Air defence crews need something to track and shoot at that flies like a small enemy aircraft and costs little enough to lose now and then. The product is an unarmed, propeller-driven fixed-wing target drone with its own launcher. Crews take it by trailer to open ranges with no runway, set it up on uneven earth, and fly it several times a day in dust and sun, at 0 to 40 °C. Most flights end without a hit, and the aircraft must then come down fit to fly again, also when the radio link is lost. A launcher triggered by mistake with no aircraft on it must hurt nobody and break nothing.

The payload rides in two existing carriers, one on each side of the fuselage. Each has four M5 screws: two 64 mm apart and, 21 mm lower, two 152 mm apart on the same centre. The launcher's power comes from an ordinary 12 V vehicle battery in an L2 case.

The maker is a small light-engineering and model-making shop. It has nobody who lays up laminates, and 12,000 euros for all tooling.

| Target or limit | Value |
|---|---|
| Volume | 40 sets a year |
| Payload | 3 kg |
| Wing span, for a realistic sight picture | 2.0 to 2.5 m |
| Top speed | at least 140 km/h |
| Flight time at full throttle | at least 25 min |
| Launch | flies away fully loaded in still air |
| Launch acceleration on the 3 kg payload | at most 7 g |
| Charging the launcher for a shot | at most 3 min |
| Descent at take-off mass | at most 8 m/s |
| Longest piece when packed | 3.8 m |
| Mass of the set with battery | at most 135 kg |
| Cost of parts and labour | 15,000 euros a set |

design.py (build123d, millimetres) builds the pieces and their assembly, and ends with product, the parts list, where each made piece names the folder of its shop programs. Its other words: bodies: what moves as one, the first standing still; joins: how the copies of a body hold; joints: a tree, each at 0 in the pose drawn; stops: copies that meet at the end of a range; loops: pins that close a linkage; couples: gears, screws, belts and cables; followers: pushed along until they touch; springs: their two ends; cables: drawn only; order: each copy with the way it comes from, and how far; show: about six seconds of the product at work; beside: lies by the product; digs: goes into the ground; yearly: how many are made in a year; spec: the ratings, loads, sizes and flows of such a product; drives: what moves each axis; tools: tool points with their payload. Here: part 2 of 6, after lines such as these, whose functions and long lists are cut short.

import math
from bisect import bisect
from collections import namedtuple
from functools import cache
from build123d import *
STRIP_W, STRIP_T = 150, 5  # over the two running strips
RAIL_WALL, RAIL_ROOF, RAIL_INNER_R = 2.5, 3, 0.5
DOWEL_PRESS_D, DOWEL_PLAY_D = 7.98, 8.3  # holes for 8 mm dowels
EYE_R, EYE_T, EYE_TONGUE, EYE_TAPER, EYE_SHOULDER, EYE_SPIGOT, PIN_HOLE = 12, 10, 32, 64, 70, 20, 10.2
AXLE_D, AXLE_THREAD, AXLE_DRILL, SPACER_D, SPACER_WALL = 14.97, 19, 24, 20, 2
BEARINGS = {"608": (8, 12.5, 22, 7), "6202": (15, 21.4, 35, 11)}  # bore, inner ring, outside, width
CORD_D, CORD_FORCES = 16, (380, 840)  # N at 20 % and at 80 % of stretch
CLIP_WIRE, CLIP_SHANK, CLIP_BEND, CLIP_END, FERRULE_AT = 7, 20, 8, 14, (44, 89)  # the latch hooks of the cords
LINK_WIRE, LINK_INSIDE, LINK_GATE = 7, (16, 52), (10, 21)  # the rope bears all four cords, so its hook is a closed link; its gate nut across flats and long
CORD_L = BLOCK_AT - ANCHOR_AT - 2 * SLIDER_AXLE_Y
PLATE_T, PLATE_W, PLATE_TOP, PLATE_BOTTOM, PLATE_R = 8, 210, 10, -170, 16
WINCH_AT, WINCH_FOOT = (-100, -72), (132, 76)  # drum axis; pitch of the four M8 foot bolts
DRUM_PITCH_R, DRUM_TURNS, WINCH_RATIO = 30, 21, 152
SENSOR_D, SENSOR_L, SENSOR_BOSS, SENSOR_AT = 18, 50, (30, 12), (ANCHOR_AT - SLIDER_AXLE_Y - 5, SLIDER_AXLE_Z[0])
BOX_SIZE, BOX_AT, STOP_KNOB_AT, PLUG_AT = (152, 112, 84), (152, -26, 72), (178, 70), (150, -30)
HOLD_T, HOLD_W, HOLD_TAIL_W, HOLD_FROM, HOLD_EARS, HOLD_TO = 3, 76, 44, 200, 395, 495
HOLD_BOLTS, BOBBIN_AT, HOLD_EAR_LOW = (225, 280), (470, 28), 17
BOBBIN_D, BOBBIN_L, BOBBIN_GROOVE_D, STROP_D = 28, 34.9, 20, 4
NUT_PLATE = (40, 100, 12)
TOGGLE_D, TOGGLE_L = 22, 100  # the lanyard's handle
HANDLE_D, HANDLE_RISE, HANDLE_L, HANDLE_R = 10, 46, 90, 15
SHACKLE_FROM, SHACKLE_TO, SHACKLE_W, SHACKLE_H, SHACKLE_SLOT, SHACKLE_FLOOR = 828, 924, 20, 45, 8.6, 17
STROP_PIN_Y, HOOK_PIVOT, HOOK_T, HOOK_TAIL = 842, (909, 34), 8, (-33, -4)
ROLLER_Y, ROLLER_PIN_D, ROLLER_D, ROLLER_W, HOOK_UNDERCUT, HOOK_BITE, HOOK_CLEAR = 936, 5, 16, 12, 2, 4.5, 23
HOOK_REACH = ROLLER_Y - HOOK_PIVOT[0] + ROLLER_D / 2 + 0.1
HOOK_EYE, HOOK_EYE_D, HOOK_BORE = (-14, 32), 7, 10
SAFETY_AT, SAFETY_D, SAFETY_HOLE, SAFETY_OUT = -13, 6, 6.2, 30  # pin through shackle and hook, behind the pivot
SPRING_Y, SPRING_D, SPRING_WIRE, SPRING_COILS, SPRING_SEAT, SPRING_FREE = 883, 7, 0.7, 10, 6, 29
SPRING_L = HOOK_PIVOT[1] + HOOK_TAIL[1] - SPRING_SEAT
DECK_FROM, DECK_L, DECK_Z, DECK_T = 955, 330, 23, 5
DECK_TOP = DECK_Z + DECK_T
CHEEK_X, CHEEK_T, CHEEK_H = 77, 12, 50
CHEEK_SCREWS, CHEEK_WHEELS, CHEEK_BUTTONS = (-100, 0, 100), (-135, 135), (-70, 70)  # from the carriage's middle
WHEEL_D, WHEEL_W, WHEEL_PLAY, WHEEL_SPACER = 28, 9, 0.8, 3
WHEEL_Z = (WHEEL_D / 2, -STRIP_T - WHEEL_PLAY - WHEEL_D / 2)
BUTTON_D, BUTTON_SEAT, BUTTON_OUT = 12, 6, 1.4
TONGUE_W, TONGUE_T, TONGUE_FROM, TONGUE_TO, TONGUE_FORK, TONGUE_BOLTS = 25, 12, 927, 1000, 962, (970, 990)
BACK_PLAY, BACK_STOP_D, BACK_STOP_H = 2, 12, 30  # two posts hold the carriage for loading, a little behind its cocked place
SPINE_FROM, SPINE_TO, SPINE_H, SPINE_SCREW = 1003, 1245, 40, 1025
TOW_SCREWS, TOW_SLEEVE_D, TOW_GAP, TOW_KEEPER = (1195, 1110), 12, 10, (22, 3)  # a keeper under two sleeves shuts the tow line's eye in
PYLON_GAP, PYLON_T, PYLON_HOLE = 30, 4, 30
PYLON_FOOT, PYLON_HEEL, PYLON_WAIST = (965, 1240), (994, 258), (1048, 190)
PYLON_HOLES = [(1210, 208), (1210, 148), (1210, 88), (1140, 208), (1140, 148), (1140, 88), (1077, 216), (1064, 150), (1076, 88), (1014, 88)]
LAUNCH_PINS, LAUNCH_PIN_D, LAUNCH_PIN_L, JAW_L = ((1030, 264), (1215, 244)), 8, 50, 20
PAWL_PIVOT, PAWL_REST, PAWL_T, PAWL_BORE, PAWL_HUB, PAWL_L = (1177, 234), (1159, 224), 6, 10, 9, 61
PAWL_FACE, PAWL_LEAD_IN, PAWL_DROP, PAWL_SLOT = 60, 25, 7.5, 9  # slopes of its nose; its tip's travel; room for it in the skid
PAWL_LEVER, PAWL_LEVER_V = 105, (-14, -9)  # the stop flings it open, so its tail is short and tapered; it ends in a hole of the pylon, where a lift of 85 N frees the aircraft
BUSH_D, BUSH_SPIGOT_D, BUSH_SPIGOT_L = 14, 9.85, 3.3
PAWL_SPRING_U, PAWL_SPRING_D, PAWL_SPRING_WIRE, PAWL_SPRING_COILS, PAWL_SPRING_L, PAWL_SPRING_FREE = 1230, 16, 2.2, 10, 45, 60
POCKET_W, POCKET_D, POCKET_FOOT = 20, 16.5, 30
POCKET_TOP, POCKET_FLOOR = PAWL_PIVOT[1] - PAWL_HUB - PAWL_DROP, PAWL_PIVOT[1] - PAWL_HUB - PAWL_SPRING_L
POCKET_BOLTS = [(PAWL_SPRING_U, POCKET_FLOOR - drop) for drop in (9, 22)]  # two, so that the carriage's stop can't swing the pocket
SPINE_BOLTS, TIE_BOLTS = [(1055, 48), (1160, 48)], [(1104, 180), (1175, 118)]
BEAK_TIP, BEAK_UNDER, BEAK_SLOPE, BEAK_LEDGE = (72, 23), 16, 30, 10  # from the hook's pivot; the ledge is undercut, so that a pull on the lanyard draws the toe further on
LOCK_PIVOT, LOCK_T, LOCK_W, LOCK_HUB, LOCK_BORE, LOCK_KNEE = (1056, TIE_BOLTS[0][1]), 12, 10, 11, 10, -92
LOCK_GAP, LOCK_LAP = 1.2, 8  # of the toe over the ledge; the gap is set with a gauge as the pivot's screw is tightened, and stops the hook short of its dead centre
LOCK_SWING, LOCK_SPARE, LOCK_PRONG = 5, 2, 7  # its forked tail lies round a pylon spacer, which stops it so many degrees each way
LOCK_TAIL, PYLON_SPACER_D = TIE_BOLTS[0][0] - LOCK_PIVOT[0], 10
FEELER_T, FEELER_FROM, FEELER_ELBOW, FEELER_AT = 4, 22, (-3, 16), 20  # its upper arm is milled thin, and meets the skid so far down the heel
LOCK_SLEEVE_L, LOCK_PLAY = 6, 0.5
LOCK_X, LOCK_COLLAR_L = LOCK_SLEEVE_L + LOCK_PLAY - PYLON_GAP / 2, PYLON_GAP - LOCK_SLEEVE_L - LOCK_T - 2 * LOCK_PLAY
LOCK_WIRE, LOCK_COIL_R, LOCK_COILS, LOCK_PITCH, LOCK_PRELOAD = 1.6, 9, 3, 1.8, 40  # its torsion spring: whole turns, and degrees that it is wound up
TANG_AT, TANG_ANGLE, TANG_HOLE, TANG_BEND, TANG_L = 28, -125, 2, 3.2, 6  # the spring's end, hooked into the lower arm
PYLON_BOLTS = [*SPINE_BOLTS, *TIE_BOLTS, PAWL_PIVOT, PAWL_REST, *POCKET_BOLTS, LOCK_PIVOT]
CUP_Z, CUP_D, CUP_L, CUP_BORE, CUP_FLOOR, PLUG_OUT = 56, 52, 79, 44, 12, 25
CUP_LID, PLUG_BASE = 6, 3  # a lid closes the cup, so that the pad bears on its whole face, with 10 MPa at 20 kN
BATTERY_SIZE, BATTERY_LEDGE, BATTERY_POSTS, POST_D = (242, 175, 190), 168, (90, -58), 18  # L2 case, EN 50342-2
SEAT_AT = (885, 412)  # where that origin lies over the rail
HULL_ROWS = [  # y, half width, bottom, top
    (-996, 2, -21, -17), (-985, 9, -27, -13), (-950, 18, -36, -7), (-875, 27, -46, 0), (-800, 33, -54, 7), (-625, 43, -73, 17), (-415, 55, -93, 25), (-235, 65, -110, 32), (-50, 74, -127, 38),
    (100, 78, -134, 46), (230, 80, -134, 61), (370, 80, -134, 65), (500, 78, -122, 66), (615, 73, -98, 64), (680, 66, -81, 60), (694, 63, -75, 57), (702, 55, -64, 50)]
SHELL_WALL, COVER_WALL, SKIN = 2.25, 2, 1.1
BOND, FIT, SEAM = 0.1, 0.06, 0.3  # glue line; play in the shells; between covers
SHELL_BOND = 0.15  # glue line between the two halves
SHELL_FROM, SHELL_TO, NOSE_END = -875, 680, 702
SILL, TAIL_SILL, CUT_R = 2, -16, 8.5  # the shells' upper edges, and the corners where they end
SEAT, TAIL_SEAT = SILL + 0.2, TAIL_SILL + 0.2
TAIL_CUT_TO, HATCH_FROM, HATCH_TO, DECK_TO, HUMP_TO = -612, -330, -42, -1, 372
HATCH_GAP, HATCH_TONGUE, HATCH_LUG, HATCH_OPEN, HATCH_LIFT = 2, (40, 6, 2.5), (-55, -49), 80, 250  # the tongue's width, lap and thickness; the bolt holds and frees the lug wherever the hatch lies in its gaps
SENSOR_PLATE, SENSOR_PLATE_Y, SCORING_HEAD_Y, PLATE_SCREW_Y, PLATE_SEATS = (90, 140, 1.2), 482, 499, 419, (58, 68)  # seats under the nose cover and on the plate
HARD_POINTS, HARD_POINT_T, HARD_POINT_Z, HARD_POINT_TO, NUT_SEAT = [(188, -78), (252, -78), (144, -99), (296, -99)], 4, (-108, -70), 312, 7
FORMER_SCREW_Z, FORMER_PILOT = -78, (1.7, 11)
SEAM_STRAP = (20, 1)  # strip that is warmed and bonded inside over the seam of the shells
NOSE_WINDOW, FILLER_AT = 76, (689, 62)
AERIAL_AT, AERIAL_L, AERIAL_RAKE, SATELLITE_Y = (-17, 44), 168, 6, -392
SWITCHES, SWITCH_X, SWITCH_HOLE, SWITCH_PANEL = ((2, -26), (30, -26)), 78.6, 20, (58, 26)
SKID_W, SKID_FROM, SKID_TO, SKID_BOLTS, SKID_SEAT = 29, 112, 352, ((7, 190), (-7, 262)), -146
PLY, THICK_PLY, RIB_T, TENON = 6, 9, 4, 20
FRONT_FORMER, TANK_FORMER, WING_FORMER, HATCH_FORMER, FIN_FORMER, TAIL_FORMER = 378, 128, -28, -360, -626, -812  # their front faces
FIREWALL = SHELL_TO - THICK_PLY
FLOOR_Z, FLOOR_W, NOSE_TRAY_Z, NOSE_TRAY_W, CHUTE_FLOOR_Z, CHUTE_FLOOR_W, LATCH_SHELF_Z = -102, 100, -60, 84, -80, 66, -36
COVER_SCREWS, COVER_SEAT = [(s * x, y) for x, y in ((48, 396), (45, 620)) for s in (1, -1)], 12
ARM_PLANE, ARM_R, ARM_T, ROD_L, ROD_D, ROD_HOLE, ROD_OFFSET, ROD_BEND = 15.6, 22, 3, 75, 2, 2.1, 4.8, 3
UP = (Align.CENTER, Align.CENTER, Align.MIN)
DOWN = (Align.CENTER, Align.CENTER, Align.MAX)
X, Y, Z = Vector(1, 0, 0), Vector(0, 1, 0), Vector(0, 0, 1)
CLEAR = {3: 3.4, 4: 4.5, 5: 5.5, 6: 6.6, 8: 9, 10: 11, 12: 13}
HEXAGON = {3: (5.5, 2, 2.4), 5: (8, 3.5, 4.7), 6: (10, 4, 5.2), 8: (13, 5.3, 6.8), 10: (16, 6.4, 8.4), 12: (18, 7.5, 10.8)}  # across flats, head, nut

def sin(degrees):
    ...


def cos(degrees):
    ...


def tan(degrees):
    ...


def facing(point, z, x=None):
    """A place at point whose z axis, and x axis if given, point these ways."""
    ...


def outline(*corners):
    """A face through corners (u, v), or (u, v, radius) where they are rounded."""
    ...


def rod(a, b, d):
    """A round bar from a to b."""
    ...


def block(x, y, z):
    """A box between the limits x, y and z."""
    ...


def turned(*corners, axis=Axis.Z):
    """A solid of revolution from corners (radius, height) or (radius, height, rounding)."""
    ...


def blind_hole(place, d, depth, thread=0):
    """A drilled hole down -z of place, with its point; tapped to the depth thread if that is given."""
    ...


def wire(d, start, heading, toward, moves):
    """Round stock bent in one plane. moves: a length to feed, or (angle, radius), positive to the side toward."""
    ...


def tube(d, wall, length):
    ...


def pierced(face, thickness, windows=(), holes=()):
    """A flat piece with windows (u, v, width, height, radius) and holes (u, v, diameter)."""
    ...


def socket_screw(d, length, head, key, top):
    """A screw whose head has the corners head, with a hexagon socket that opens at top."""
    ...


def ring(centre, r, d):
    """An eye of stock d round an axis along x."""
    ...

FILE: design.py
def latch_hook():
    """A hook round an axle along x, shut by a sprung latch; its shank ends on the y axis."""
    r = (AXLE_D + CLIP_WIRE) / 2 + 0.05
    slant = (r - 2 * CLIP_BEND * (1 - cos(45))) / sin(45)
    with BuildPart() as hook:
        add(wire(CLIP_WIRE, (0, 4, -r), -Y, Z, [4, (180, r), CLIP_SHANK, (45, CLIP_BEND), slant, (-45, CLIP_BEND), CLIP_END]))
        add(rod((0, 2, -r), (0, FERRULE_AT[0] + 2, -1), 3))
    return hook.part


def make_shock_cord():
    start, end = FERRULE_AT
    hook = latch_hook()
    with BuildPart() as cord:
        add(rod((0, end - 1, 0), (0, CORD_L - end + 1, 0), CORD_D))
        for place in (Location(), Pos(0, CORD_L, 0) * Rot(0, 0, 180)):
            add([place * hook, place * rod((0, start, 0), (0, end, 0), CORD_D + 6)])
    return cord.part


ROPE_EYE_Y = LINK_INSIDE[1] + LINK_WIRE - AXLE_D / 2


def make_rope_hook():
    """A quick link round an axle along x. Its gate is screwed shut, so that both legs bear."""
    (width, length), (flats, nut) = LINK_INSIDE, LINK_GATE
    r, leg, start = (width + LINK_WIRE) / 2, length - width, (width - AXLE_D) / 2 - 0.05
    with BuildPart() as hook:
        for s, y in ((1, start), (-1, start + leg)):
            add(wire(LINK_WIRE, (0, y, s * r), Y * s, Z * -s, [leg, (180, r)]))
        with BuildSketch(Plane.XZ.offset(-start - leg / 2)):
            with Locations((0, -r)):
                RegularPolygon(flats / 2, 6, major_radius=False)
        extrude(amount=nut / 2, both=True)
    return hook.part


def make_limit_sensor():
    """Its face is z = 0."""
    with BuildPart() as sensor:
        add(turned((0, 0), (SENSOR_D / 2, 0), (SENSOR_D / 2, SENSOR_L), (4, SENSOR_L), (4, SENSOR_L + 7), (0, SENSOR_L + 7)))
    return sensor.part


def make_sensor_nut():
    with BuildPart() as nut:
        with BuildSketch():
            RegularPolygon(12, 6, major_radius=False)
            Circle(SENSOR_D / 2, mode=Mode.SUBTRACT)
        extrude(amount=4)
    return nut.part


# ---------------------------------------------------------------- Winch: a bought unit, drawn about its drum's axis

SUPPORT_X, SUPPORT_T, TIE_RODS = WINCH_FOOT[0] / 2, 16, ((-62, 54), (-62, -54))
WINCH_FOOT_Y = -WINCH_AT[0] - PLATE_T
WINCH_HOLES = [(s * SUPPORT_X, WINCH_FOOT_Y, t * WINCH_FOOT[1] / 2) for s in (1, -1) for t in (1, -1)]


def make_winch_frame():
    with BuildPart() as frame:
        for s in (1, -1):
            with BuildSketch(Plane.YZ.offset(s * SUPPORT_X)):
                add(outline((WINCH_FOOT_Y, -52), (WINCH_FOOT_Y, 52), (30, 64, 60), (-74, 66, 12), (-56, 0, 80), (-74, -66, 12), (30, -64, 60)))
                Circle(22.1, mode=Mode.SUBTRACT)
            extrude(amount=SUPPORT_T / 2, both=True)
        with BuildSketch(Plane.XZ.offset(-WINCH_FOOT_Y)):
            with GridLocations(1, 96, 1, 2):
                Rectangle(WINCH_FOOT[0], 8)
        extrude(amount=6)
        for hole in WINCH_HOLES:
            add(rod(hole, Vector(hole) - Y * 18, 8), mode=Mode.SUBTRACT)
    return frame.part


def make_winch_tie_rod():
    with BuildPart() as bar:
        add(rod((SUPPORT_T / 2 - SUPPORT_X, 0, 0), (SUPPORT_X - SUPPORT_T / 2, 0, 0), 16))
    return bar.part


def make_winch_drum():
    with BuildPart() as drum:
        add(turned((10.6, -74), (22, -74), (22, -57.8), (50, -57.8), (50, -54), (27.5, -54), (27.5, 54), (50, 54), (50, 57.8), (22, 57.8), (22, 73), (16, 73), (16, -50), (10.6, -50), axis=Axis.X))
        coils = [(DRUM_PITCH_R + (2.5 if k % 2 else 1), -52.5 + 2.5 * k) for k in range(2 * DRUM_TURNS + 1)]
        add(turned((26, 52.5), (26, -52.5), *coils, axis=Axis.X))  # the rope, wound in
    return drum.part


def make_winch_gear_housing():
    with BuildPart() as housing:
        add(turned((45.5, -74), (58, -74), (58, -88), (55, -90), (55, -104), (56.5, -105), (56.5, -111), (54, -112), (52, -126, 5), (4.1, -126), (4.1, -121.2), (45.5, -121.2), axis=Axis.X))
        with BuildSketch(Plane.YZ.offset(-77)):
            with PolarLocations(45.5, 45):
                Rectangle(5, 3)
        extrude(amount=-43, mode=Mode.SUBTRACT)  # ring gear
    return housing.part


def make_winch_cap():
    with BuildPart() as cap:
        add(turned((0, -172), (42, -172, 9), (43, -126), (38, -126), (37, -167), (0, -167), axis=Axis.X))
        add(rod((-152, -39, -8), (-152, -66, -14), 20))  # free-spool lever
        add(rod((-152, -60, -13), (-172, -98, -21), 7))
        with Locations((-172, -98, -21)):
            Sphere(9)
    return cap.part


def make_winch_carrier(depth, sun):
    """One planetary stage: planets, carrier, and the sun of the next stage. Teeth"""
    with BuildPart() as stage:
        with BuildSketch(Plane.YZ) as plate:
            RegularPolygon(52, 3)
            fillet(plate.vertices(), 12)
        extrude(amount=-4)
        with BuildSketch(Plane.YZ.offset(-4)):
            with PolarLocations(28, 3):
                Circle(17)
        extrude(amount=4.2 - depth)
        add(rod((0, 0, 0), (sun, 0, 0), 21))
        add(rod((-5, 0, 0), (sun, 0, 0), 8.2), mode=Mode.SUBTRACT)
    return stage.part


def make_winch_armature():
    with BuildPart() as armature:
        add(turned((0, -125), (4, -125), (4, -121), (10.5, -121), (10.5, -111.2), (4, -111.2), (4, 15), (15, 15), (15, 55), (4.97, 55), (4.97, 85.1), (7, 85.1), (7, 92), (25, 92, 7),
                   (25, 106), (30.5, 106), (30.5, 168), (25, 168), (25, 182, 7), (14, 182), (14, 206), (7, 206), (7, 210.9), (4.97, 210.9), (4.97, 220), (0, 220), axis=Axis.X))
        with BuildSketch(Plane.YZ.offset(106)):
            with PolarLocations(30.5, 14):
                Rectangle(8, 2.5)
        extrude(amount=62, mode=Mode.SUBTRACT)
    return armature.part


def make_winch_bearing():
    with BuildPart() as bearing:
        add(turned((5, 0), (13, 0), (13, 8), (5, 8), axis=Axis.X))
    return bearing.part


def make_winch_motor():
    with BuildPart() as motor:
        add(turned((9, 74), (49, 74), (49, 88), (45, 90), (45, 196), (48, 198), (48, 206), (46, 207), (46, 213), (48, 214), (48, 226, 6), (0, 226), (0, 222), (9, 222), (9, 219), (13, 219), (13, 211),
                   (41, 211), (41, 170), (31.5, 170), (31.5, 104), (41, 104), (41, 85), (13, 85), (13, 77), (9, 77), axis=Axis.X))
        for s in (1, -1):
            add(block((187, 201), (s * 14.2, s * 42), (-5, 5)))  # brushes
    return motor.part


def make_winch_box():
    with BuildPart() as box:
        with Locations(BOX_AT):
            Box(*BOX_SIZE)
        fillet(box.edges().group_by(Axis.Z)[-1] + box.edges().filter_by(Axis.Z), 9)
        add(rod((70, 0, 0), (240, 0, 0), 98), mode=Mode.SUBTRACT)
        with Locations(Vector(BOX_AT) - Z * 3):
            Box(BOX_SIZE[0] - 8, BOX_SIZE[1] - 8, BOX_SIZE[2] - 1, mode=Mode.SUBTRACT)
        front = BOX_AT[1] - BOX_SIZE[1] / 2
        add(rod((STOP_KNOB_AT[0], front + 16, STOP_KNOB_AT[1]), (STOP_KNOB_AT[0], front - 6, STOP_KNOB_AT[1]), 32))
        add(rod((STOP_KNOB_AT[0], front + 12, STOP_KNOB_AT[1]), (STOP_KNOB_AT[0], front - 6, STOP_KNOB_AT[1]), 22.2), mode=Mode.SUBTRACT)
        add(rod((*PLUG_AT, 108), (*PLUG_AT, 122), 36))
        add(rod((*PLUG_AT, 110), (*PLUG_AT, 122), 24), mode=Mode.SUBTRACT)
    return box.part


def make_winch_contactor():
    with BuildPart() as contactor:
        add(block((92, 158), (-50, 12), (56, 96)))
        add(block((100, 120), (-40, 2), (96, BOX_AT[2] + BOX_SIZE[2] / 2 - 3.5)))
        with Locations(Plane.YZ.offset(158) * Pos(-19, 76)):
            with GridLocations(36, 20, 2, 2):
                Cylinder(3, 14, align=UP)
    return contactor.part


def make_stop_knob():
    with BuildPart() as knob:
        add(turned((0, -7), (11, -7), (11, 12), (33, 12), (33, 20, 3), (26, 27, 12), (0, 30)))
    return knob.part


def make_remote_plug():
    with BuildPart() as plug:
        add(turned((0, 0), (12, 0), (12, 12), (14, 12), (13, 56, 4), (7, 58), (5, 68), (0, 68)))
    return plug.part


def make_remote():
    with BuildPart() as handset:
        Box(45, 120, 30, align=UP)
        fillet(handset.edges(), 9)
        with Locations((0, -20, 30)):
            Box(20, 36, 8)
    return handset.part


def make_battery_case():
    length, width, _ = BATTERY_SIZE
    with BuildPart() as case:
        with BuildSketch():
            RectangleRounded(length, width, 5)
        extrude(amount=10)
        with BuildSketch():
            RectangleRounded(length - 6, width - 10, 5)
        extrude(amount=BATTERY_LEDGE - 16)
    return case.part


def make_battery_lid():
    length, width, height = BATTERY_SIZE
    with BuildPart() as lid:
        with BuildSketch(Plane.XY.offset(BATTERY_LEDGE - 16)):
            RectangleRounded(length, width - 4, 6)
        extrude(amount=16)
        with BuildSketch(Plane.XY.offset(BATTERY_LEDGE)):
            add(outline((-length / 2, width / 2 - 2, 6), (-length / 2, -10, 4), (-58, -10, 6), (-50, -38, 6), (50, -38, 6), (58, -10, 6), (length / 2, -10, 4), (length / 2, width / 2 - 2, 6)))
        extrude(amount=height - BATTERY_LEDGE)
        chamfer(lid.faces().sort_by(Axis.Z)[-1].edges(), 2)
        with BuildSketch(Plane.XY.offset(height)):
            with Locations((0, 8)):
                RectangleRounded(length - 50, 30, 6)
                RectangleRounded(length - 56, 22, 4, mode=Mode.SUBTRACT)
        extrude(amount=-6, mode=Mode.SUBTRACT)  # folding handle
    return lid.part


def make_battery_post():
    with BuildPart() as post:
        add(turned((0, 0), (13, 0), (13, 2), (POST_D / 2, 2), (POST_D / 2, 20, 1), (0, 20)))
    return post.part


def make_battery_clamp():
    side = [(0, -22), (8, -12), (2, 18), (12, 16), (16, -12), (11, -40), (44, -135, 3), (33, -139, 3), (0, -56)]
    with BuildPart() as clamp:
        extrude(outline(*side, *[(-c[0], *c[1:]) for c in side[-2:0:-1]]), 14)
        Hole(POST_D / 2)
        add(rod((0, -40, -2), (0, -40, 16), 8))
    return clamp.part


# ---------------------------------------------------------------- Hold-back and release

HOLD_BEND = HOLD_W / 2 - 2 * HOLD_T  # half the base between the bends


def hold_base():
    tail = HOLD_TAIL_W / 2
    side = [(tail, HOLD_FROM, 10), (tail, HOLD_EARS - 40, 20), (HOLD_BEND, HOLD_EARS - 12, 8), (HOLD_BEND, HOLD_TO)]
    with BuildSketch(mode=Mode.PRIVATE) as base:
        add(outline(*side, *[(-c[0], *c[1:]) for c in side[::-1]]))
        for y, d in zip(HOLD_BOLTS, (12, 10)):
            with Locations((0, y)):
                Circle(CLEAR[d] / 2, mode=Mode.SUBTRACT)
    return base.face()


def hold_ear():
    """An ear above its bend: u along the rail, v up."""
    y, z = BOBBIN_AT
    with BuildSketch(mode=Mode.PRIVATE) as ear:
        add(outline((HOLD_EARS, 2 * HOLD_T), (HOLD_TO, 2 * HOLD_T), (HOLD_TO, HOLD_EAR_LOW + 6, 4), (y + 12, z + 15, 12), (y - 10, z + 15, 12), (HOLD_EARS, HOLD_EAR_LOW, 3)))
        with Locations(BOBBIN_AT):
            Circle(5.25, mode=Mode.SUBTRACT)
    return ear.face()


def make_strop_bracket():
    with BuildPart() as bracket:
        extrude(hold_base(), HOLD_T)
        for s in (1, -1):
            with BuildSketch(Plane.XZ.offset(-HOLD_EARS)):
                with Locations((s * HOLD_BEND, 2 * HOLD_T)):
                    Circle(2 * HOLD_T)
                    Circle(HOLD_T, mode=Mode.SUBTRACT)
                    Rectangle(2 * HOLD_T, 2 * HOLD_T, align=(Align.MIN if s > 0 else Align.MAX, Align.MAX), mode=Mode.INTERSECT)
            extrude(amount=HOLD_EARS - HOLD_TO)
            extrude(Plane.YZ.offset(s * HOLD_W / 2) * hold_ear(), -s * HOLD_T)
    return bracket.part


def make_nut_plate():
    with BuildPart() as plate:
        Box(*NUT_PLATE, align=DOWN)
        for y, d in zip(HOLD_BOLTS, (12, 10)):
            with Locations((0, y - sum(HOLD_BOLTS) / 2)):
                Hole(d / 2)
    return plate.part


HANDLE_THREAD = 34
HANDLE_PATH = (HANDLE_D, (0, 0, -RAIL_ROOF - NUT_PLATE[2] - 2), (0, 0, 1), (0, 1, 0), [HANDLE_RISE + RAIL_ROOF + NUT_PLATE[2] + 2, (85, HANDLE_R), HANDLE_L])


def make_clamp_handle():
    return wire(*HANDLE_PATH)


def make_bobbin():
    r, half, groove = BOBBIN_D / 2, BOBBIN_L / 2, STROP_D / 2 + 0.5
    seat = BOBBIN_GROOVE_D / 2 + groove
    with BuildPart() as bobbin:
        with BuildSketch(Plane.XZ):
            with BuildLine():
                Polyline((seat, groove), (r, groove), (r, half - 1), (r - 1, half), (PIN_HOLE / 2, half), (PIN_HOLE / 2, -half), (r - 1, -half), (r, 1 - half), (r, -groove), (seat, -groove))
                ThreePointArc((seat, -groove), (seat - groove, 0), (seat, groove))
            make_face()
        revolve()
    return bobbin.part


def make_strop():
    """Wire rope from the right bobbin to the shackle's pin."""
    big, small = (BOBBIN_GROOVE_D + STROP_D) / 2 + 0.05, 4 + STROP_D / 2 + 0.05
    a, b = Vector(BOBBIN_L / 2, 0, 0), Vector(STROP_D / 2 + 0.1, STROP_PIN_Y - BOBBIN_AT[0], 0)
    start, end = a + Y * big, b - Y * small
    way = (end - start).normalized()
    with BuildPart() as strop:
        add([ring(a, big, STROP_D), ring(b, small, STROP_D), rod(start, end, STROP_D - 0.4)])
        add([rod(start + way * 4, start + way * 24, 7), rod(end - way * 70, end - way * 50, 7)])  # ferrules
    return strop.part


SHACKLE_PINS = [(STROP_PIN_Y, BOBBIN_AT[1]), HOOK_PIVOT]
SAFETY_SPOT = (HOOK_PIVOT[0] + SAFETY_AT, HOOK_PIVOT[1])


def make_shackle():
    with BuildPart() as body:
        add(block((-SHACKLE_W / 2, SHACKLE_W / 2), (SHACKLE_FROM, SHACKLE_TO), (0, SHACKLE_H)))
        add(block((-SHACKLE_SLOT / 2, SHACKLE_SLOT / 2), (SHACKLE_FROM, SHACKLE_TO), (SHACKLE_FLOOR, SHACKLE_H)), mode=Mode.SUBTRACT)
        add(rod((0, SPRING_Y, SPRING_SEAT), (0, SPRING_Y, SHACKLE_H), SPRING_D + 0.8), mode=Mode.SUBTRACT)
        for spot_, d in (*[(pin, DOWEL_PRESS_D) for pin in SHACKLE_PINS], (SAFETY_SPOT, SAFETY_HOLE)):
            add(rod((-SHACKLE_W, *spot_), (SHACKLE_W, *spot_), d), mode=Mode.SUBTRACT)
    return body.part


def make_release_hook():
    """Drawn flat about its pivot: u along the rail, v up. The returning roller lifts the slope of its nose; as it drops, its beak pushes the interlock's toe aside."""
    (tail_u, tail_v), (eye_u, eye_v), heel, over = HOOK_TAIL, HOOK_EYE, SHACKLE_FLOOR - HOOK_PIVOT[1], ROLLER_D / 2 + 1
    root, tip = (HOOK_REACH + v * tan(HOOK_UNDERCUT) for v in (over, -HOOK_BITE))
    beak = [(tip + 18, BEAK_UNDER, 4), (BEAK_TIP[0], BEAK_UNDER, 3), (*BEAK_TIP, 1.5), (BEAK_TIP[0] - BEAK_LEDGE * cos(BEAK_SLOPE), BEAK_TIP[1] + BEAK_LEDGE * sin(BEAK_SLOPE), 3)]
    with BuildPart() as hook:
        with BuildSketch():
            add(outline((tail_u, tail_v), (-21, tail_v, 3), (2, heel, 1), (9, heel, 1), (15, over, 4), (root, over, 2), (tip, -HOOK_BITE), (tip + 2, -HOOK_BITE), (tip + 13, over), *beak, (tip + 9, over + 12, 10),
                        (2, over + 12, 6), (eye_u + 9, eye_v + 10, 7), (eye_u - 11, eye_v + 10, 7), (-21, 7, 4), (tail_u, 4, 2)))
            Circle(HOOK_BORE / 2, mode=Mode.SUBTRACT)
            with Locations(HOOK_EYE):
                Circle(HOOK_EYE_D / 2, mode=Mode.SUBTRACT)
            with Locations((SAFETY_AT, 0)):
                Circle(SAFETY_HOLE / 2, mode=Mode.SUBTRACT)
        extrude(amount=HOOK_T)
    return hook.part


def make_hook_bush():
    return tube(HOOK_BORE, 0.975, HOOK_T)


def make_lanyard_handle():
    with BuildPart() as toggle:
        Cylinder(TOGGLE_D / 2, TOGGLE_L)
        fillet(toggle.edges().filter_by(GeomType.CIRCLE), 5)
        add(rod((-TOGGLE_D, 0, 0), (TOGGLE_D, 0, 0), 6), mode=Mode.SUBTRACT)
    return toggle.part


def make_back_stop():
    return tube(BACK_STOP_D, 2.8, BACK_STOP_H)


def make_hook_spring():
    return tube(SPRING_D, SPRING_WIRE, SPRING_L)


def make_safety_pin():
    r, length = SAFETY_D / 2 - 0.03, SHACKLE_W + 7
    with BuildPart() as pin:
        add(turned((0, -length), (r - 1, -length), (r, 1 - length), (r, 0), (6, 0), (6, 3), (4, 6), (4, 12), (8, 15), (8, 18, 1), (0, 18)))
    return pin.part


# ---------------------------------------------------------------- Carriage

CARRIAGE_MID = DECK_FROM + DECK_L / 2
WHEEL_X = CHEEK_X - WHEEL_SPACER - BEARINGS["608"][3] / 2


def make_carriage_deck():
    with BuildPart() as deck:
        with BuildSketch():
            with Locations((0, CARRIAGE_MID)):
                RectangleRounded(2 * (CHEEK_X + CHEEK_T), DECK_L, 4)
                with Locations(*[(s * WHEEL_X, y) for s in (1, -1) for y in CHEEK_WHEELS]):
                    RectangleRounded(WHEEL_W + 3, WHEEL_D - 2, 2, mode=Mode.SUBTRACT)
                with Locations(*[(s * (CHEEK_X + CHEEK_T / 2), y) for s in (1, -1) for y in CHEEK_SCREWS]):
                    Circle(CLEAR[5] / 2, mode=Mode.SUBTRACT)
            with Locations(*[(0, y) for y in TONGUE_BOLTS]):
                Circle(CLEAR[6] / 2, mode=Mode.SUBTRACT)
            with Locations(*[(0, y) for y in (SPINE_SCREW, *TOW_SCREWS)]):
                Circle(CLEAR[8] / 2, mode=Mode.SUBTRACT)
        extrude(amount=DECK_T)
    return deck.part


CHEEK_THREAD, CHEEK_DRILL = 13, 16


def make_carriage_cheek():
    """About its middle; the inner face is x = 0."""
    with BuildPart() as cheek:
        add(block((0, CHEEK_T), (-DECK_L / 2, DECK_L / 2), (DECK_Z - CHEEK_H, DECK_Z)))
        for y in CHEEK_WHEELS:
            for z in WHEEL_Z:
                add(rod((0, y, z), (CHEEK_T, y, z), 6), mode=Mode.SUBTRACT)
        for y in CHEEK_BUTTONS:
            add(rod((0, y, -STRIP_T / 2), (BUTTON_SEAT, y, -STRIP_T / 2), BUTTON_D), mode=Mode.SUBTRACT)
        for y in CHEEK_SCREWS:
            add(blind_hole(Pos(CHEEK_T / 2, y, DECK_Z), 5, CHEEK_DRILL, CHEEK_THREAD), mode=Mode.SUBTRACT)
    return cheek.part


WHEEL_SEAT = (BEARINGS["608"][2] - 0.09, WHEEL_W / 2 + BEARINGS["608"][3] / 2, 18)  # bore, its depth, bore of the lip


def make_wheel():
    bore, depth, lip = WHEEL_SEAT
    r, half = WHEEL_D / 2, WHEEL_W / 2
    with BuildPart() as wheel:
        add(turned((lip / 2, -half), (r, -half), (r, half - 0.5), (r - 0.5, half), (bore / 2 + 0.5, half), (bore / 2, half - 0.5), (bore / 2, half - depth), (lip / 2, half - depth)))
    return wheel.part


def make_wheel_screw():
    """ISO 7379 shoulder screw 8 x 10, M6."""
    return socket_screw(6, 11, [(3, -2.6), (2.3, -2.6), (2.3, 0), (3.99, 0), (3.99, 10), (6.5, 10), (6.5, 15), (6, 15.5)], 4, 15.5)


def make_wheel_spacer():
    return tube(12, 1.9, WHEEL_SPACER)


BUTTON_PROFILE = [(0, BUTTON_OUT), (BUTTON_D / 2 - 1, BUTTON_OUT), (BUTTON_D / 2 + 0.03, BUTTON_OUT - 1), (BUTTON_D / 2 + 0.03, 0.5 - BUTTON_SEAT), (BUTTON_D / 2 - 0.5, -BUTTON_SEAT), (0, -BUTTON_SEAT)]


def make_guide_button():
    with BuildPart() as button:
        add(turned(*BUTTON_PROFILE))
    return button.part


FORK_W, ROLLER_PIN_L, ROLLER_PRESS_D = ROLLER_W + 0.2, 24, ROLLER_PIN_D - 0.02


def make_catch_tongue():
    """A fork for the roller."""
    with BuildPart() as tongue:
        with BuildSketch():
            with Locations((0, TONGUE_FROM)):
                Rectangle(TONGUE_W, TONGUE_TO - TONGUE_FROM, align=(Align.CENTER, Align.MIN))
                SlotOverall(2 * (TONGUE_FORK - TONGUE_FROM), FORK_W, rotation=90, mode=Mode.SUBTRACT)
            with Locations(*[(0, y) for y in TONGUE_BOLTS]):
                Circle(CLEAR[6] / 2, mode=Mode.SUBTRACT)
        extrude(amount=TONGUE_T)
        add(rod((-TONGUE_W, ROLLER_Y, TONGUE_T / 2), (TONGUE_W, ROLLER_Y, TONGUE_T / 2), ROLLER_PRESS_D), mode=Mode.SUBTRACT)
    return tongue.part


def mirrored(*corners):
    """Corners (radius, height) above z = 0, and their images below it."""
    return [*corners, *[(r, -z) for r, z in corners[::-1]]]


def make_roller_inner_ring():
    """With its two side washers; the needles aren't drawn."""
    half = ROLLER_W / 2
    with BuildPart() as inner:
        add(turned(*mirrored((ROLLER_PIN_D / 2, half), (6.25, half), (6.25, half - 1), (4.5, half - 1))))
    return inner.part


def make_catch_roller():
    half = ROLLER_W / 2
    with BuildPart() as roller:
        add(turned(*mirrored((4.55, half - 1.05), (6.3, half - 1.05), (6.3, half - 0.5), (ROLLER_D / 2, half - 0.5))))
    return roller.part


SPINE_THREAD, SPINE_DRILL, NOSE_THREAD, NOSE_DRILL = 22, 26, 26, 30


def make_pylon_spine():
    with BuildPart() as spine:
        add(block((-PYLON_GAP / 2, PYLON_GAP / 2), (SPINE_FROM, SPINE_TO), (DECK_TOP, DECK_TOP + SPINE_H)))
        for y in (SPINE_SCREW, *TOW_SCREWS):
            add(blind_hole(facing((0, y, DECK_TOP), -Z), 8, SPINE_DRILL, SPINE_THREAD), mode=Mode.SUBTRACT)
        add(blind_hole(facing((0, SPINE_TO, CUP_Z), Y), 10, NOSE_DRILL, NOSE_THREAD), mode=Mode.SUBTRACT)
        for y, z in SPINE_BOLTS:
            add(rod((-PYLON_GAP, y, z), (PYLON_GAP, y, z), CLEAR[5]), mode=Mode.SUBTRACT)
    return spine.part


def make_pylon_plate():
    """Drawn flat: u along the rail, v up. Two jaws, open to the front, push the aircraft by its pins and let it fly on."""
    (rear_u, rear_v), (front_u, front_v) = LAUNCH_PINS
    back, front = PYLON_FOOT
    r, slot = LAUNCH_PIN_D / 2, LAUNCH_PIN_D + 0.4
    with BuildPart() as plate:
        with BuildSketch():
            add(outline((back, DECK_TOP), (front, DECK_TOP), (front, front_v + r + 8, 3), (rear_u + 60, front_v + r + 8, 20), (rear_u + 40, rear_v - r, 20), (rear_u + JAW_L, rear_v - r), (rear_u + JAW_L, rear_v + r + 8, 3),
                        (PYLON_HEEL[0] + 4, rear_v + r + 8, 4), (*PYLON_HEEL, 8), (*PYLON_WAIST, 14), (back, 56, 14)))
            for u, v in LAUNCH_PINS:
                with Locations((u - slot / 2 + 20, v - r + slot / 2)):
                    SlotOverall(40, slot, mode=Mode.SUBTRACT)
                with Locations((u + 22, v - r + slot / 2)):
                    Rectangle(24, slot, mode=Mode.SUBTRACT)
            with Locations(*PYLON_HOLES):
                Circle(PYLON_HOLE / 2, mode=Mode.SUBTRACT)
            with Locations(*PYLON_BOLTS):
                Circle(CLEAR[5] / 2, mode=Mode.SUBTRACT)
        extrude(amount=PYLON_T)
    return plate.part


def make_pylon_spacer():
    return tube(PYLON_SPACER_D, 2, PYLON_GAP)

def make_tow_sleeve():
    return tube(TOW_SLEEVE_D, 1.8, TOW_GAP)


def make_tow_keeper():
    width, thickness = TOW_KEEPER
    with BuildSketch() as face:
        with Locations((0, sum(TOW_SCREWS) / 2)):
            SlotCenterToCenter(TOW_SCREWS[0] - TOW_SCREWS[1], width, rotation=90)
    return pierced(face.face(), thickness, holes=[(0, y, CLEAR[8]) for y in TOW_SCREWS])


def make_pawl():
    """Drawn flat about its pivot: u along the rail, v up. Its nose stands as high as the middle of the launch pin, and its tail lies on a bush."""
    (pin_u, pin_v), (rest_u, rest_v) = ((u - PAWL_PIVOT[0], v - PAWL_PIVOT[1]) for u, v in (LAUNCH_PINS[1], PAWL_REST))
    crest, back, tail = pin_u + (LAUNCH_PIN_D / 2 + 0.2) / sin(PAWL_FACE), pin_v - LAUNCH_PIN_D / 2 - 1, rest_v + BUSH_SPIGOT_D / 2
    low, high = PAWL_LEVER_V
    lever = [(rest_u, PAWL_HUB, 40), (-PAWL_LEVER, high, 2), (-PAWL_LEVER, low, 2), (rest_u - 9, tail, 40)]
    with BuildPart() as pawl:
        with BuildSketch():
            add(outline(*lever, (rest_u + 7, tail, 8), (-5, -PAWL_HUB, 4), (PAWL_L, -PAWL_HUB), (PAWL_L, pin_v - (PAWL_L - crest - 2) * tan(PAWL_LEAD_IN), 2), (crest + 2, pin_v, 2), (crest, pin_v),
                        (crest - (pin_v - back) / tan(PAWL_FACE), back, 1), (16, back, 10), (5, PAWL_HUB, 6)))
            Circle(PAWL_BORE / 2, mode=Mode.SUBTRACT)
        extrude(amount=PAWL_T)
    return pawl.part


BUSH_L = PYLON_GAP / 2


def make_pawl_bush():
    """Two meet spigot to spigot, and leave the pawl its play between their shoulders."""
    bore, r, spigot, shoulder = CLEAR[5] / 2, BUSH_D / 2, BUSH_SPIGOT_D / 2, BUSH_L - BUSH_SPIGOT_L
    with BuildPart() as bush:
        add(turned((bore, 0), (r, 0), (r, shoulder), (spigot, shoulder), (spigot, BUSH_L - 0.3), (spigot - 0.3, BUSH_L), (bore, BUSH_L)))
    return bush.part


def make_pawl_spring():
    return tube(PAWL_SPRING_D, PAWL_SPRING_WIRE, PAWL_SPRING_L)


def make_spring_pocket():
    """It guides the pawl's spring, and its top stops the pawl."""
    with BuildPart() as pocket:
        with Locations((0, PAWL_SPRING_U, POCKET_TOP)):
            Box(PYLON_GAP, POCKET_W, POCKET_TOP - POCKET_FLOOR + POCKET_FOOT, align=DOWN)
            Hole(POCKET_D / 2, POCKET_TOP - POCKET_FLOOR)
        add([rod((-PYLON_GAP, *at), (PYLON_GAP, *at), CLEAR[5]) for at in POCKET_BOLTS], mode=Mode.SUBTRACT)
    return pocket.part


TANG_SPOT = (TANG_AT * cos(TANG_ANGLE), TANG_AT * sin(TANG_ANGLE))


def feeler_tip():
    """The centre of the feeler's round end as it lies on the skid's heel, from the interlock's pivot."""
    top, bottom = (Vector(corner) + Vector(SEAT_AT) - Vector(LOCK_PIVOT) for corner in SKID_HEEL)
    down = (bottom - top).normalized()
    return top + down * FEELER_AT + down.cross(Z) * LOCK_W / 2


def make_interlock_lever():
    """Drawn flat about its pivot, as the seated aircraft holds it: u along the rail, v up."""
    locked = Vector(HOOK_PIVOT) + Vector(BEAK_TIP) - Vector(LOCK_PIVOT) + Vector(-LOCK_LAP, LOCK_GAP).rotate(Axis.Z, -BEAK_SLOPE)
    toe = locked.rotate(Axis.Z, LOCK_SWING)
    hub, knee, elbow = Vector(), Vector(toe.X + LOCK_W / 2, LOCK_KNEE), Vector(FEELER_ELBOW)
    r = PYLON_SPACER_D / 2
    upper, lower, throat, end = LOCK_TAIL * sin(LOCK_SWING) + r, -LOCK_TAIL * sin(LOCK_SPARE) - r, LOCK_TAIL - r - 2, LOCK_TAIL + r
    with BuildPart() as lever:
        with BuildSketch() as blank:
            Circle(LOCK_HUB)
            for a, b in ((hub, knee), (hub, elbow), (elbow, feeler_tip())):
                SlotCenterPoint((a + b) / 2, b, LOCK_W)
            add(outline((toe.X, knee.Y), (toe.X, toe.Y, 1), (toe.X + LOCK_W, toe.Y - LOCK_W * tan(BEAK_SLOPE - LOCK_SWING), 1), (toe.X + LOCK_W, knee.Y)))
            add(outline((0, -LOCK_PRONG), (throat, lower - LOCK_PRONG, 20), (end, lower - LOCK_PRONG, 3), (end, lower, 1), (throat, lower, 4),
                        (throat, upper, 4), (end, upper, 1), (end, upper + LOCK_PRONG, 3), (throat, upper + LOCK_PRONG, 20), (0, LOCK_PRONG)))
            fillet(blank.vertices().filter_by(lambda corner: abs(Vector(corner).length - LOCK_HUB) < 0.01), 4)
        extrude(amount=LOCK_T)
        add(block((-2 * LOCK_TAIL, LOCK_TAIL), (FEELER_FROM, feeler_tip().Y + LOCK_W), (FEELER_T, LOCK_T)), mode=Mode.SUBTRACT)
        Hole(LOCK_BORE / 2)
        with Locations(TANG_SPOT):
            Hole(TANG_HOLE / 2)
    return lever.part


def make_interlock_axle():
    """It is clamped between the pylon's plates; its collar carries the spring."""
    bore, r, journal = CLEAR[5] / 2, BUSH_D / 2, BUSH_SPIGOT_D / 2
    with BuildPart() as bar:
        add(turned((bore, 0), (r, 0), (r, LOCK_COLLAR_L), (journal, LOCK_COLLAR_L), (journal, PYLON_GAP - 0.5), (journal - 0.5, PYLON_GAP), (bore, PYLON_GAP)))
    return bar.part


def make_interlock_sleeve():
    return tube(BUSH_D, 1.9, LOCK_SLEEVE_L)


# The spring's legs spread: one bears under the spacer, the other swings the lever's toe back over the beak
TANG_SLANT, LEG_SLANT = (math.degrees(math.asin(aside / reach)) for aside, reach in ((LOCK_COIL_R, TANG_AT), (LOCK_COIL_R + (PYLON_SPACER_D + LOCK_WIRE) / 2, LOCK_TAIL)))
LOCK_WRAP = 360 * LOCK_COILS + 180 + TANG_ANGLE + TANG_SLANT + LEG_SLANT
TANG_PATH = (LOCK_WIRE, (*TANG_SPOT, -TANG_BEND - TANG_L), (0, 0, 1), (-cos(TANG_ANGLE + TANG_SLANT), -sin(TANG_ANGLE + TANG_SLANT), 0), [TANG_L, (90, TANG_BEND), TANG_AT * cos(TANG_SLANT) - TANG_BEND])
LOCK_LEG, LOCK_COIL_L = LOCK_TAIL + PYLON_SPACER_D / 2, LOCK_PITCH * LOCK_WRAP / 360
LOCK_LEG_ENDS = [Vector(u, LOCK_COIL_R, LOCK_COIL_L).rotate(Axis.Z, -LEG_SLANT) for u in (0, LOCK_LEG)]


def make_interlock_spring():
    """About the lever's pivot; the coils, drawn as a plain ring, rise from z = 0."""
    with BuildPart() as spring:
        with BuildSketch(Plane.XZ):
            with Locations((LOCK_COIL_R, LOCK_COIL_L / 2)):
                Rectangle(LOCK_WIRE + 0.1, LOCK_COIL_L + LOCK_WIRE + 0.1)
        revolve()
        add([wire(*TANG_PATH), rod(*LOCK_LEG_ENDS, LOCK_WIRE)])
    return spring.part


def make_buffer_cup():
    with BuildPart() as cup:
        add(turned((CLEAR[10] / 2, 0), (CUP_D / 2, 0), (CUP_D / 2, CUP_L - 1), (CUP_D / 2 - 1, CUP_L), (CUP_BORE / 2 + 0.5, CUP_L), (CUP_BORE / 2, CUP_L - 0.5), (CUP_BORE / 2, CUP_FLOOR), (CLEAR[10] / 2, CUP_FLOOR)))
    return cup.part


LID_SPIGOT_D = CUP_BORE - 0.2


def make_buffer_lid():
    """The cup's rim lies on z = 0."""
    bore, spigot = CLEAR[10] / 2, LID_SPIGOT_D / 2
    with BuildPart() as lid:
        add(turned((bore, -CUP_LID), (spigot - 0.5, -CUP_LID), (spigot, 0.5 - CUP_LID), (spigot, 0), (CUP_D / 2, 0), (CUP_D / 2, CUP_LID), (bore, CUP_LID)))
    return lid.part


def make_buffer_plug():
    """A pad on a steel base, which the screw's head bears on."""
    with BuildPart() as plug:
        add(turned((CLEAR[10] / 2, 0), (CUP_D / 2, 0), (CUP_D / 2, PLUG_OUT, 7), (9, PLUG_OUT), (9, PLUG_BASE), (CLEAR[10] / 2, PLUG_BASE)))
    return plug.part


# ---------------------------------------------------------------- The hull's lines


def hull_row(y):
    """Half width, bottom and top at y, on curves through the rows that never overshoot them."""
    ys = [row[0] for row in HULL_ROWS]
    k = min(max(bisect(ys, y) - 1, 0), len(ys) - 2)
    h, t = ys[k + 1] - ys[k], (y - ys[k]) / (ys[k + 1] - ys[k])
    sizes = []
    for i in (1, 2, 3):
        rates = [(b[i] - a[i]) / (b[0] - a[0]) for a, b in zip(HULL_ROWS, HULL_ROWS[1:])]
        slopes = [rates[0], *(2 * p * q / (p + q) if p * q > 0 else 0 for p, q in zip(rates, rates[1:])), rates[-1]]
        sizes.append((1 + 2 * t) * (1 - t) ** 2 * HULL_ROWS[k][i] + t * t * (3 - 2 * t) * HULL_ROWS[k + 1][i] + h * t * (1 - t) * ((1 - t) * slopes[k] - t * slopes[k + 1]))
    return sizes


def hull_curves(row, inset):
    """Control points (x, z) of the round back and the square belly on the right side."""
    w, low, top = row
    mid = 0.42 * low + 0.58 * top
    side, even = w - inset, 0.55 * inset  # keeps the wall even round the corners
    back = [(0, top - inset), (0.6 * w - even, top - inset), (side, mid + 0.6 * (top - mid) - even), (side, mid)]
    return [back, [(side, mid), (side, mid + 0.85 * (low - mid) + even), (0.85 * w - even, low + inset), (0, low + inset)]]


def hull_section(row, inset=0.0, half=False):
    right = hull_curves(row, inset)
    edges = [Edge.make_bezier(*curve) for curve in right]
    if half:
        return Face(Wire([*edges, Edge.make_line(right[1][-1], right[0][0])]))
    return Face(Wire([*edges, *(Edge.make_bezier(*[(-x, z) for x, z in curve[::-1]]) for curve in right[::-1])]))


def stations(start, end, step=30):
    count = max(round((end - start) / step), 3)
    return [start + (end - start) * k / count for k in range(count + 1)]


def hull(ys, inset=0.0, half=False):
    return Solid.make_loft([(Plane.XZ.offset(-y) * hull_section(hull_row(y), inset, half)).outer_wire() for y in ys])


def curve_from(points, u):
    """Control points of a Bezier curve from u on."""
    points, rest = [Vector(p) for p in points], []
    while points:
        rest.append(points[-1])
        points = [a + (b - a) * u for a, b in zip(points, points[1:])]
    return rest[::-1]


def hull_width(y, z, inset=0.0):
    back, belly = hull_curves(hull_row(y), inset)
    curve, low, high = back if z > back[-1][1] else belly, 0, 1
    for _ in range(24):
        u = (low + high) / 2
        low, high = (u, high) if curve_from(curve, u)[0].Y > z else (low, u)
    return curve_from(curve, low)[0].X


def hull_height(y, x, inset=0.0, belly=False):
    back, under = hull_curves(hull_row(y), inset)
    curve, low, high = under[::-1] if belly else back, 0, 1
    for _ in range(24):
        u = (low + high) / 2
        low, high = (u, high) if curve_from(curve, u)[0].X < abs(x) else (low, u)
    return curve_from(curve, low)[0].Y


def side_seat(y, z, s=1):
    """A place on the hull's side s whose z axis points out, and x axis forward."""
    ahead, up = hull_width(y + 0.5, z) - hull_width(y - 0.5, z), hull_width(y, z + 0.5) - hull_width(y, z - 0.5)
    return facing((s * hull_width(y, z), y, z), (s, -ahead, -up), (s * ahead, 1, 0))


def right_through(*corners):
    """A side view (y, z), drawn right through the hull."""
    return Solid.extrude(Plane.YZ.offset(-120) * outline(*corners), X * 240)


def above(z):
    return block((-120, 120), (-1000, 1000), (z, 200))


def screw_well(x, y, seat, d):
    """Room for a cap screw of d, or its washer, which bears at the height seat."""
    return Pos(x, y) * turned((0, -200), (CLEAR[d] / 2, -200), (CLEAR[d] / 2, seat), (d + 0.3, seat), (d + 0.3, 200), (0, 200))


# ---------------------------------------------------------------- Fuselage

TAIL_CUT = [(SHELL_FROM - 20, TAIL_SILL), (TAIL_CUT_TO, TAIL_SILL, CUT_R), (TAIL_CUT_TO, 90), (SHELL_FROM - 20, 90)]
TOP_CUT = [(HATCH_FROM - HATCH_GAP, SILL, CUT_R), (SHELL_TO + 20, SILL), (SHELL_TO + 20, 90), (HATCH_FROM - HATCH_GAP, 90)]
SATELLITE_LEAD = (6, SATELLITE_Y, 8)  # x, y, and a hole that passes its plug
FORMER_SCREWS = [(y - PLY / 2, FORMER_SCREW_Z) for y in (WING_FORMER, TANK_FORMER)]  # they locate the shells on the frame
STRAP_SPANS = {"Nose": (FRONT_FORMER, FIREWALL), "Bay": (HATCH_FORMER, WING_FORMER - PLY), "Boom": (FIN_FORMER, HATCH_FORMER - PLY), "Tail": (TAIL_FORMER, FIN_FORMER - PLY),
               "Deck": (TAIL_CUT_TO, SATELLITE_Y - SATELLITE_LEAD[2])}
SIDE_HOLES = [*[(at, CLEAR[5]) for at in HARD_POINTS], *[(at, 2.4) for at in FORMER_SCREWS]]


def shell_stations(over):
    """Closer together where the nose draws in."""
    shoulder = HULL_ROWS[-4][0]
    return stations(SHELL_FROM - over, shoulder - 22) + stations(shoulder, SHELL_TO + over, 13)


def shell(s):
    """The half on the side s, drawn as a right one."""
    with BuildPart() as half:
        add(hull(shell_stations(0), half=True))
        add(block((-10, SHELL_BOND / 2), (-1000, 1000), (-200, 200)), mode=Mode.SUBTRACT)
        add(hull(shell_stations(1), SHELL_WALL, half=True), mode=Mode.SUBTRACT)
        add([right_through(*TAIL_CUT), right_through(*TOP_CUT)], mode=Mode.SUBTRACT)
        add([rod((abs(x), y, -150), (abs(x), y, -100), CLEAR[6]) for x, y in SKID_BOLTS if x * s > 0], mode=Mode.SUBTRACT)
        add([side_seat(*at) * rod((0, 0, 2), (0, 0, -6), d) for at, d in SIDE_HOLES], mode=Mode.SUBTRACT)
        if s > 0:
            x, y, d = SATELLITE_LEAD
            add([rod((x, y, 0), (x, y, 50), d), *(rod((50, *at), (90, *at), SWITCH_HOLE) for at in SWITCHES)], mode=Mode.SUBTRACT)
    return half.part


def make_right_shell():
    return shell(1)


def make_left_shell():
    return mirror(shell(-1), Plane.YZ)


def seam_strap(start, end, belly=True, line=BOND):
    width, thickness = SEAM_STRAP
    sections = []
    for y in stations(start + 1, end - 1, 15):
        outer = [Vector(x, y, hull_height(y, x, SHELL_WALL + line, belly)) for x in stations(-width / 2, width / 2, 5)]
        inner = [p + Z * (thickness if belly else -thickness) for p in outer[::-1]]
        sections.append(Wire([Edge.make_spline(outer), Edge.make_line(outer[-1], inner[0]), Edge.make_spline(inner), Edge.make_line(inner[-1], outer[0])]))
    with BuildPart() as band:
        add(Solid.make_loft(sections))
    return band.part


def make_nose_seam_strap():
    return seam_strap(*STRAP_SPANS["Nose"], line=2 * BOND)  # a thicker glue line where the belly curves most


def make_bay_seam_strap():
    return seam_strap(*STRAP_SPANS["Bay"])


def make_boom_seam_strap():
    return seam_strap(*STRAP_SPANS["Boom"])


def make_tail_seam_strap():
    return seam_strap(*STRAP_SPANS["Tail"])


def make_deck_seam_strap():
    return seam_strap(*STRAP_SPANS["Deck"], belly=False)


def hard_point():
    """A doubler inside the right shell, with a nut in each boss and a foot to the floor under it"""
    ys, inside, reach = stations(TANK_FORMER - 10, HARD_POINT_TO + 10), SHELL_WALL + BOND, (FLOOR_W / 2 + BOND, 90)
    flats, _, nut = HEXAGON[5]
    with BuildPart() as doubler:
        add(block(reach, (TANK_FORMER + BOND, HARD_POINT_TO), HARD_POINT_Z))
        add(hull(ys, inside + HARD_POINT_T), mode=Mode.SUBTRACT)
        for y, z in HARD_POINTS:
            add([block(reach, (y - 5, y + 5), (FLOOR_Z - PLY, FLOOR_Z)), side_seat(y, z) * rod((0, 0, 0), (0, 0, -NUT_SEAT - nut), 14)])
        add(hull(ys, inside), mode=Mode.INTERSECT)
        for at in HARD_POINTS:
            with BuildSketch(Plane(side_seat(*at)).offset(-NUT_SEAT)):
                RegularPolygon(flats / 2 + BOND, 6, major_radius=False)
            extrude(amount=-20, mode=Mode.SUBTRACT)
            add(side_seat(*at) * rod((0, 0, 0), (0, 0, -NUT_SEAT - 1), CLEAR[5]), mode=Mode.SUBTRACT)
    return doubler.part


def make_right_hard_point():
    return hard_point()


def make_left_hard_point():
    return mirror(hard_point(), Plane.YZ)


def make_tail_cone():
    tip, end = HULL_ROWS[0][0], SHELL_FROM - BOND
    with BuildPart() as cone:
        add(hull([tip + (end - tip) * (k / 12) ** 1.6 for k in range(13)]))
        add(hull(stations(end - 8, end + 14), SHELL_WALL + FIT) - above(TAIL_SILL - 1))  # spigot
        add(hull(stations(tip + 30, end + 15, 15), SHELL_WALL + FIT + 1.4), mode=Mode.SUBTRACT)
    return cone.part


def make_nose_cap():
    back = SHELL_TO + BOND
    y, z = FILLER_AT
    with BuildPart() as cap:
        add(hull([back + (NOSE_END - back) * sin(90 * k / 8) ** 0.9 for k in range(7)] + [NOSE_END]))
        add(hull(stations(back + COVER_WALL, NOSE_END - 3, 5), 3), mode=Mode.SUBTRACT)
        extrude(Plane.XZ.offset(-back) * hull_section(hull_row(back), 11), 4, dir=Y, mode=Mode.SUBTRACT)
        with BuildSketch(Plane.XZ.offset(-NOSE_END)):
            RectangleRounded(NOSE_WINDOW, NOSE_WINDOW, 8)
        extrude(amount=8, mode=Mode.SUBTRACT)
        add(rod((0, y, z - 11), (0, y, z), 16))
        add(rod((0, y, z - 12), (0, y, z), 8), mode=Mode.SUBTRACT)
    return cap.part


def cover(start, end):
    """The hull's back between two stations, open below."""
    return (hull(stations(start, end)) & above(SEAT)) - hull(stations(start - 1, end + 1), COVER_WALL)


def posts(spots, d, seat, start, end):
    """Pillars from the height seat up into the hull's back."""
    back = hull(stations(start, end), COVER_WALL / 2)
    return [rod((x, y, seat), (x, y, 90), d) & back for x, y in spots]


def make_nose_cover():
    with BuildPart() as lid:
        add(cover(HUMP_TO + SEAM, SHELL_TO - BOND))
        add(posts(COVER_SCREWS, 12, SEAT, HUMP_TO, SHELL_TO))
        add([screw_well(x, y, COVER_SEAT, 4) for x, y in COVER_SCREWS], mode=Mode.SUBTRACT)
        for y, boss, hole in ((SCORING_HEAD_Y, 20, CLEAR[8]), (PLATE_SCREW_Y, 8, 2.3)):
            add(posts([(0, y)], boss, PLATE_SEATS[0], HUMP_TO, SHELL_TO))
            add(rod((0, y, 0), (0, y, 90), hole), mode=Mode.SUBTRACT)
    return lid.part


def make_sensor_plate():
    """An oval on the nose cover, which gives the scoring head a level seat."""
    width, length, thickness = SENSOR_PLATE
    ys = stations(SENSOR_PLATE_Y - length, SENSOR_PLATE_Y + length)
    with BuildPart() as plate:
        with BuildSketch(Plane.XY.offset(SEAT)):
            with Locations((0, SENSOR_PLATE_Y)):
                Ellipse(width / 2, length / 2)
        extrude(amount=90)
        add(hull(ys, -BOND - thickness), mode=Mode.INTERSECT)
        for y, boss, hole in ((SCORING_HEAD_Y, 18, CLEAR[8]), (PLATE_SCREW_Y, 8, 3.2)):
            add(rod((0, y, PLATE_SEATS[0]), (0, y, PLATE_SEATS[1]), boss))
            add(rod((0, y, 0), (0, y, 90), hole), mode=Mode.SUBTRACT)
        add(hull(ys, -BOND), mode=Mode.SUBTRACT)
    return plate.part


AERIAL = Pos(0, *AERIAL_AT) * Rot(AERIAL_RAKE, 0, 0)


def make_aerial_deck():
    with BuildPart() as deck:
        add(cover(HATCH_TO + HATCH_GAP, DECK_TO - SEAM))
        add(block((-90, 90), (WING_FORMER - 3, WING_FORMER + 3), (SEAT, 90)) & hull(stations(HATCH_TO, DECK_TO), COVER_WALL / 2))  # bulkhead
        add(AERIAL * rod((0, 0, -10), (0, 0, 0), 22))
        add(AERIAL * rod((0, 0, -11), (0, 0, 0), CLEAR[6]), mode=Mode.SUBTRACT)
    return deck.part


LATCH_Z = LATCH_SHELF_Z + ARM_PLANE
HATCH_PIVOT = (HATCH_FROM - 1, hull_row(HATCH_FROM)[2])  # it tips about its rear edge
TONGUE_END = HATCH_FROM - HATCH_GAP - HATCH_TONGUE[1]
TONGUE_TOP = hull_height(TONGUE_END, HATCH_TONGUE[0] / 2, SHELL_WALL) - SEAM
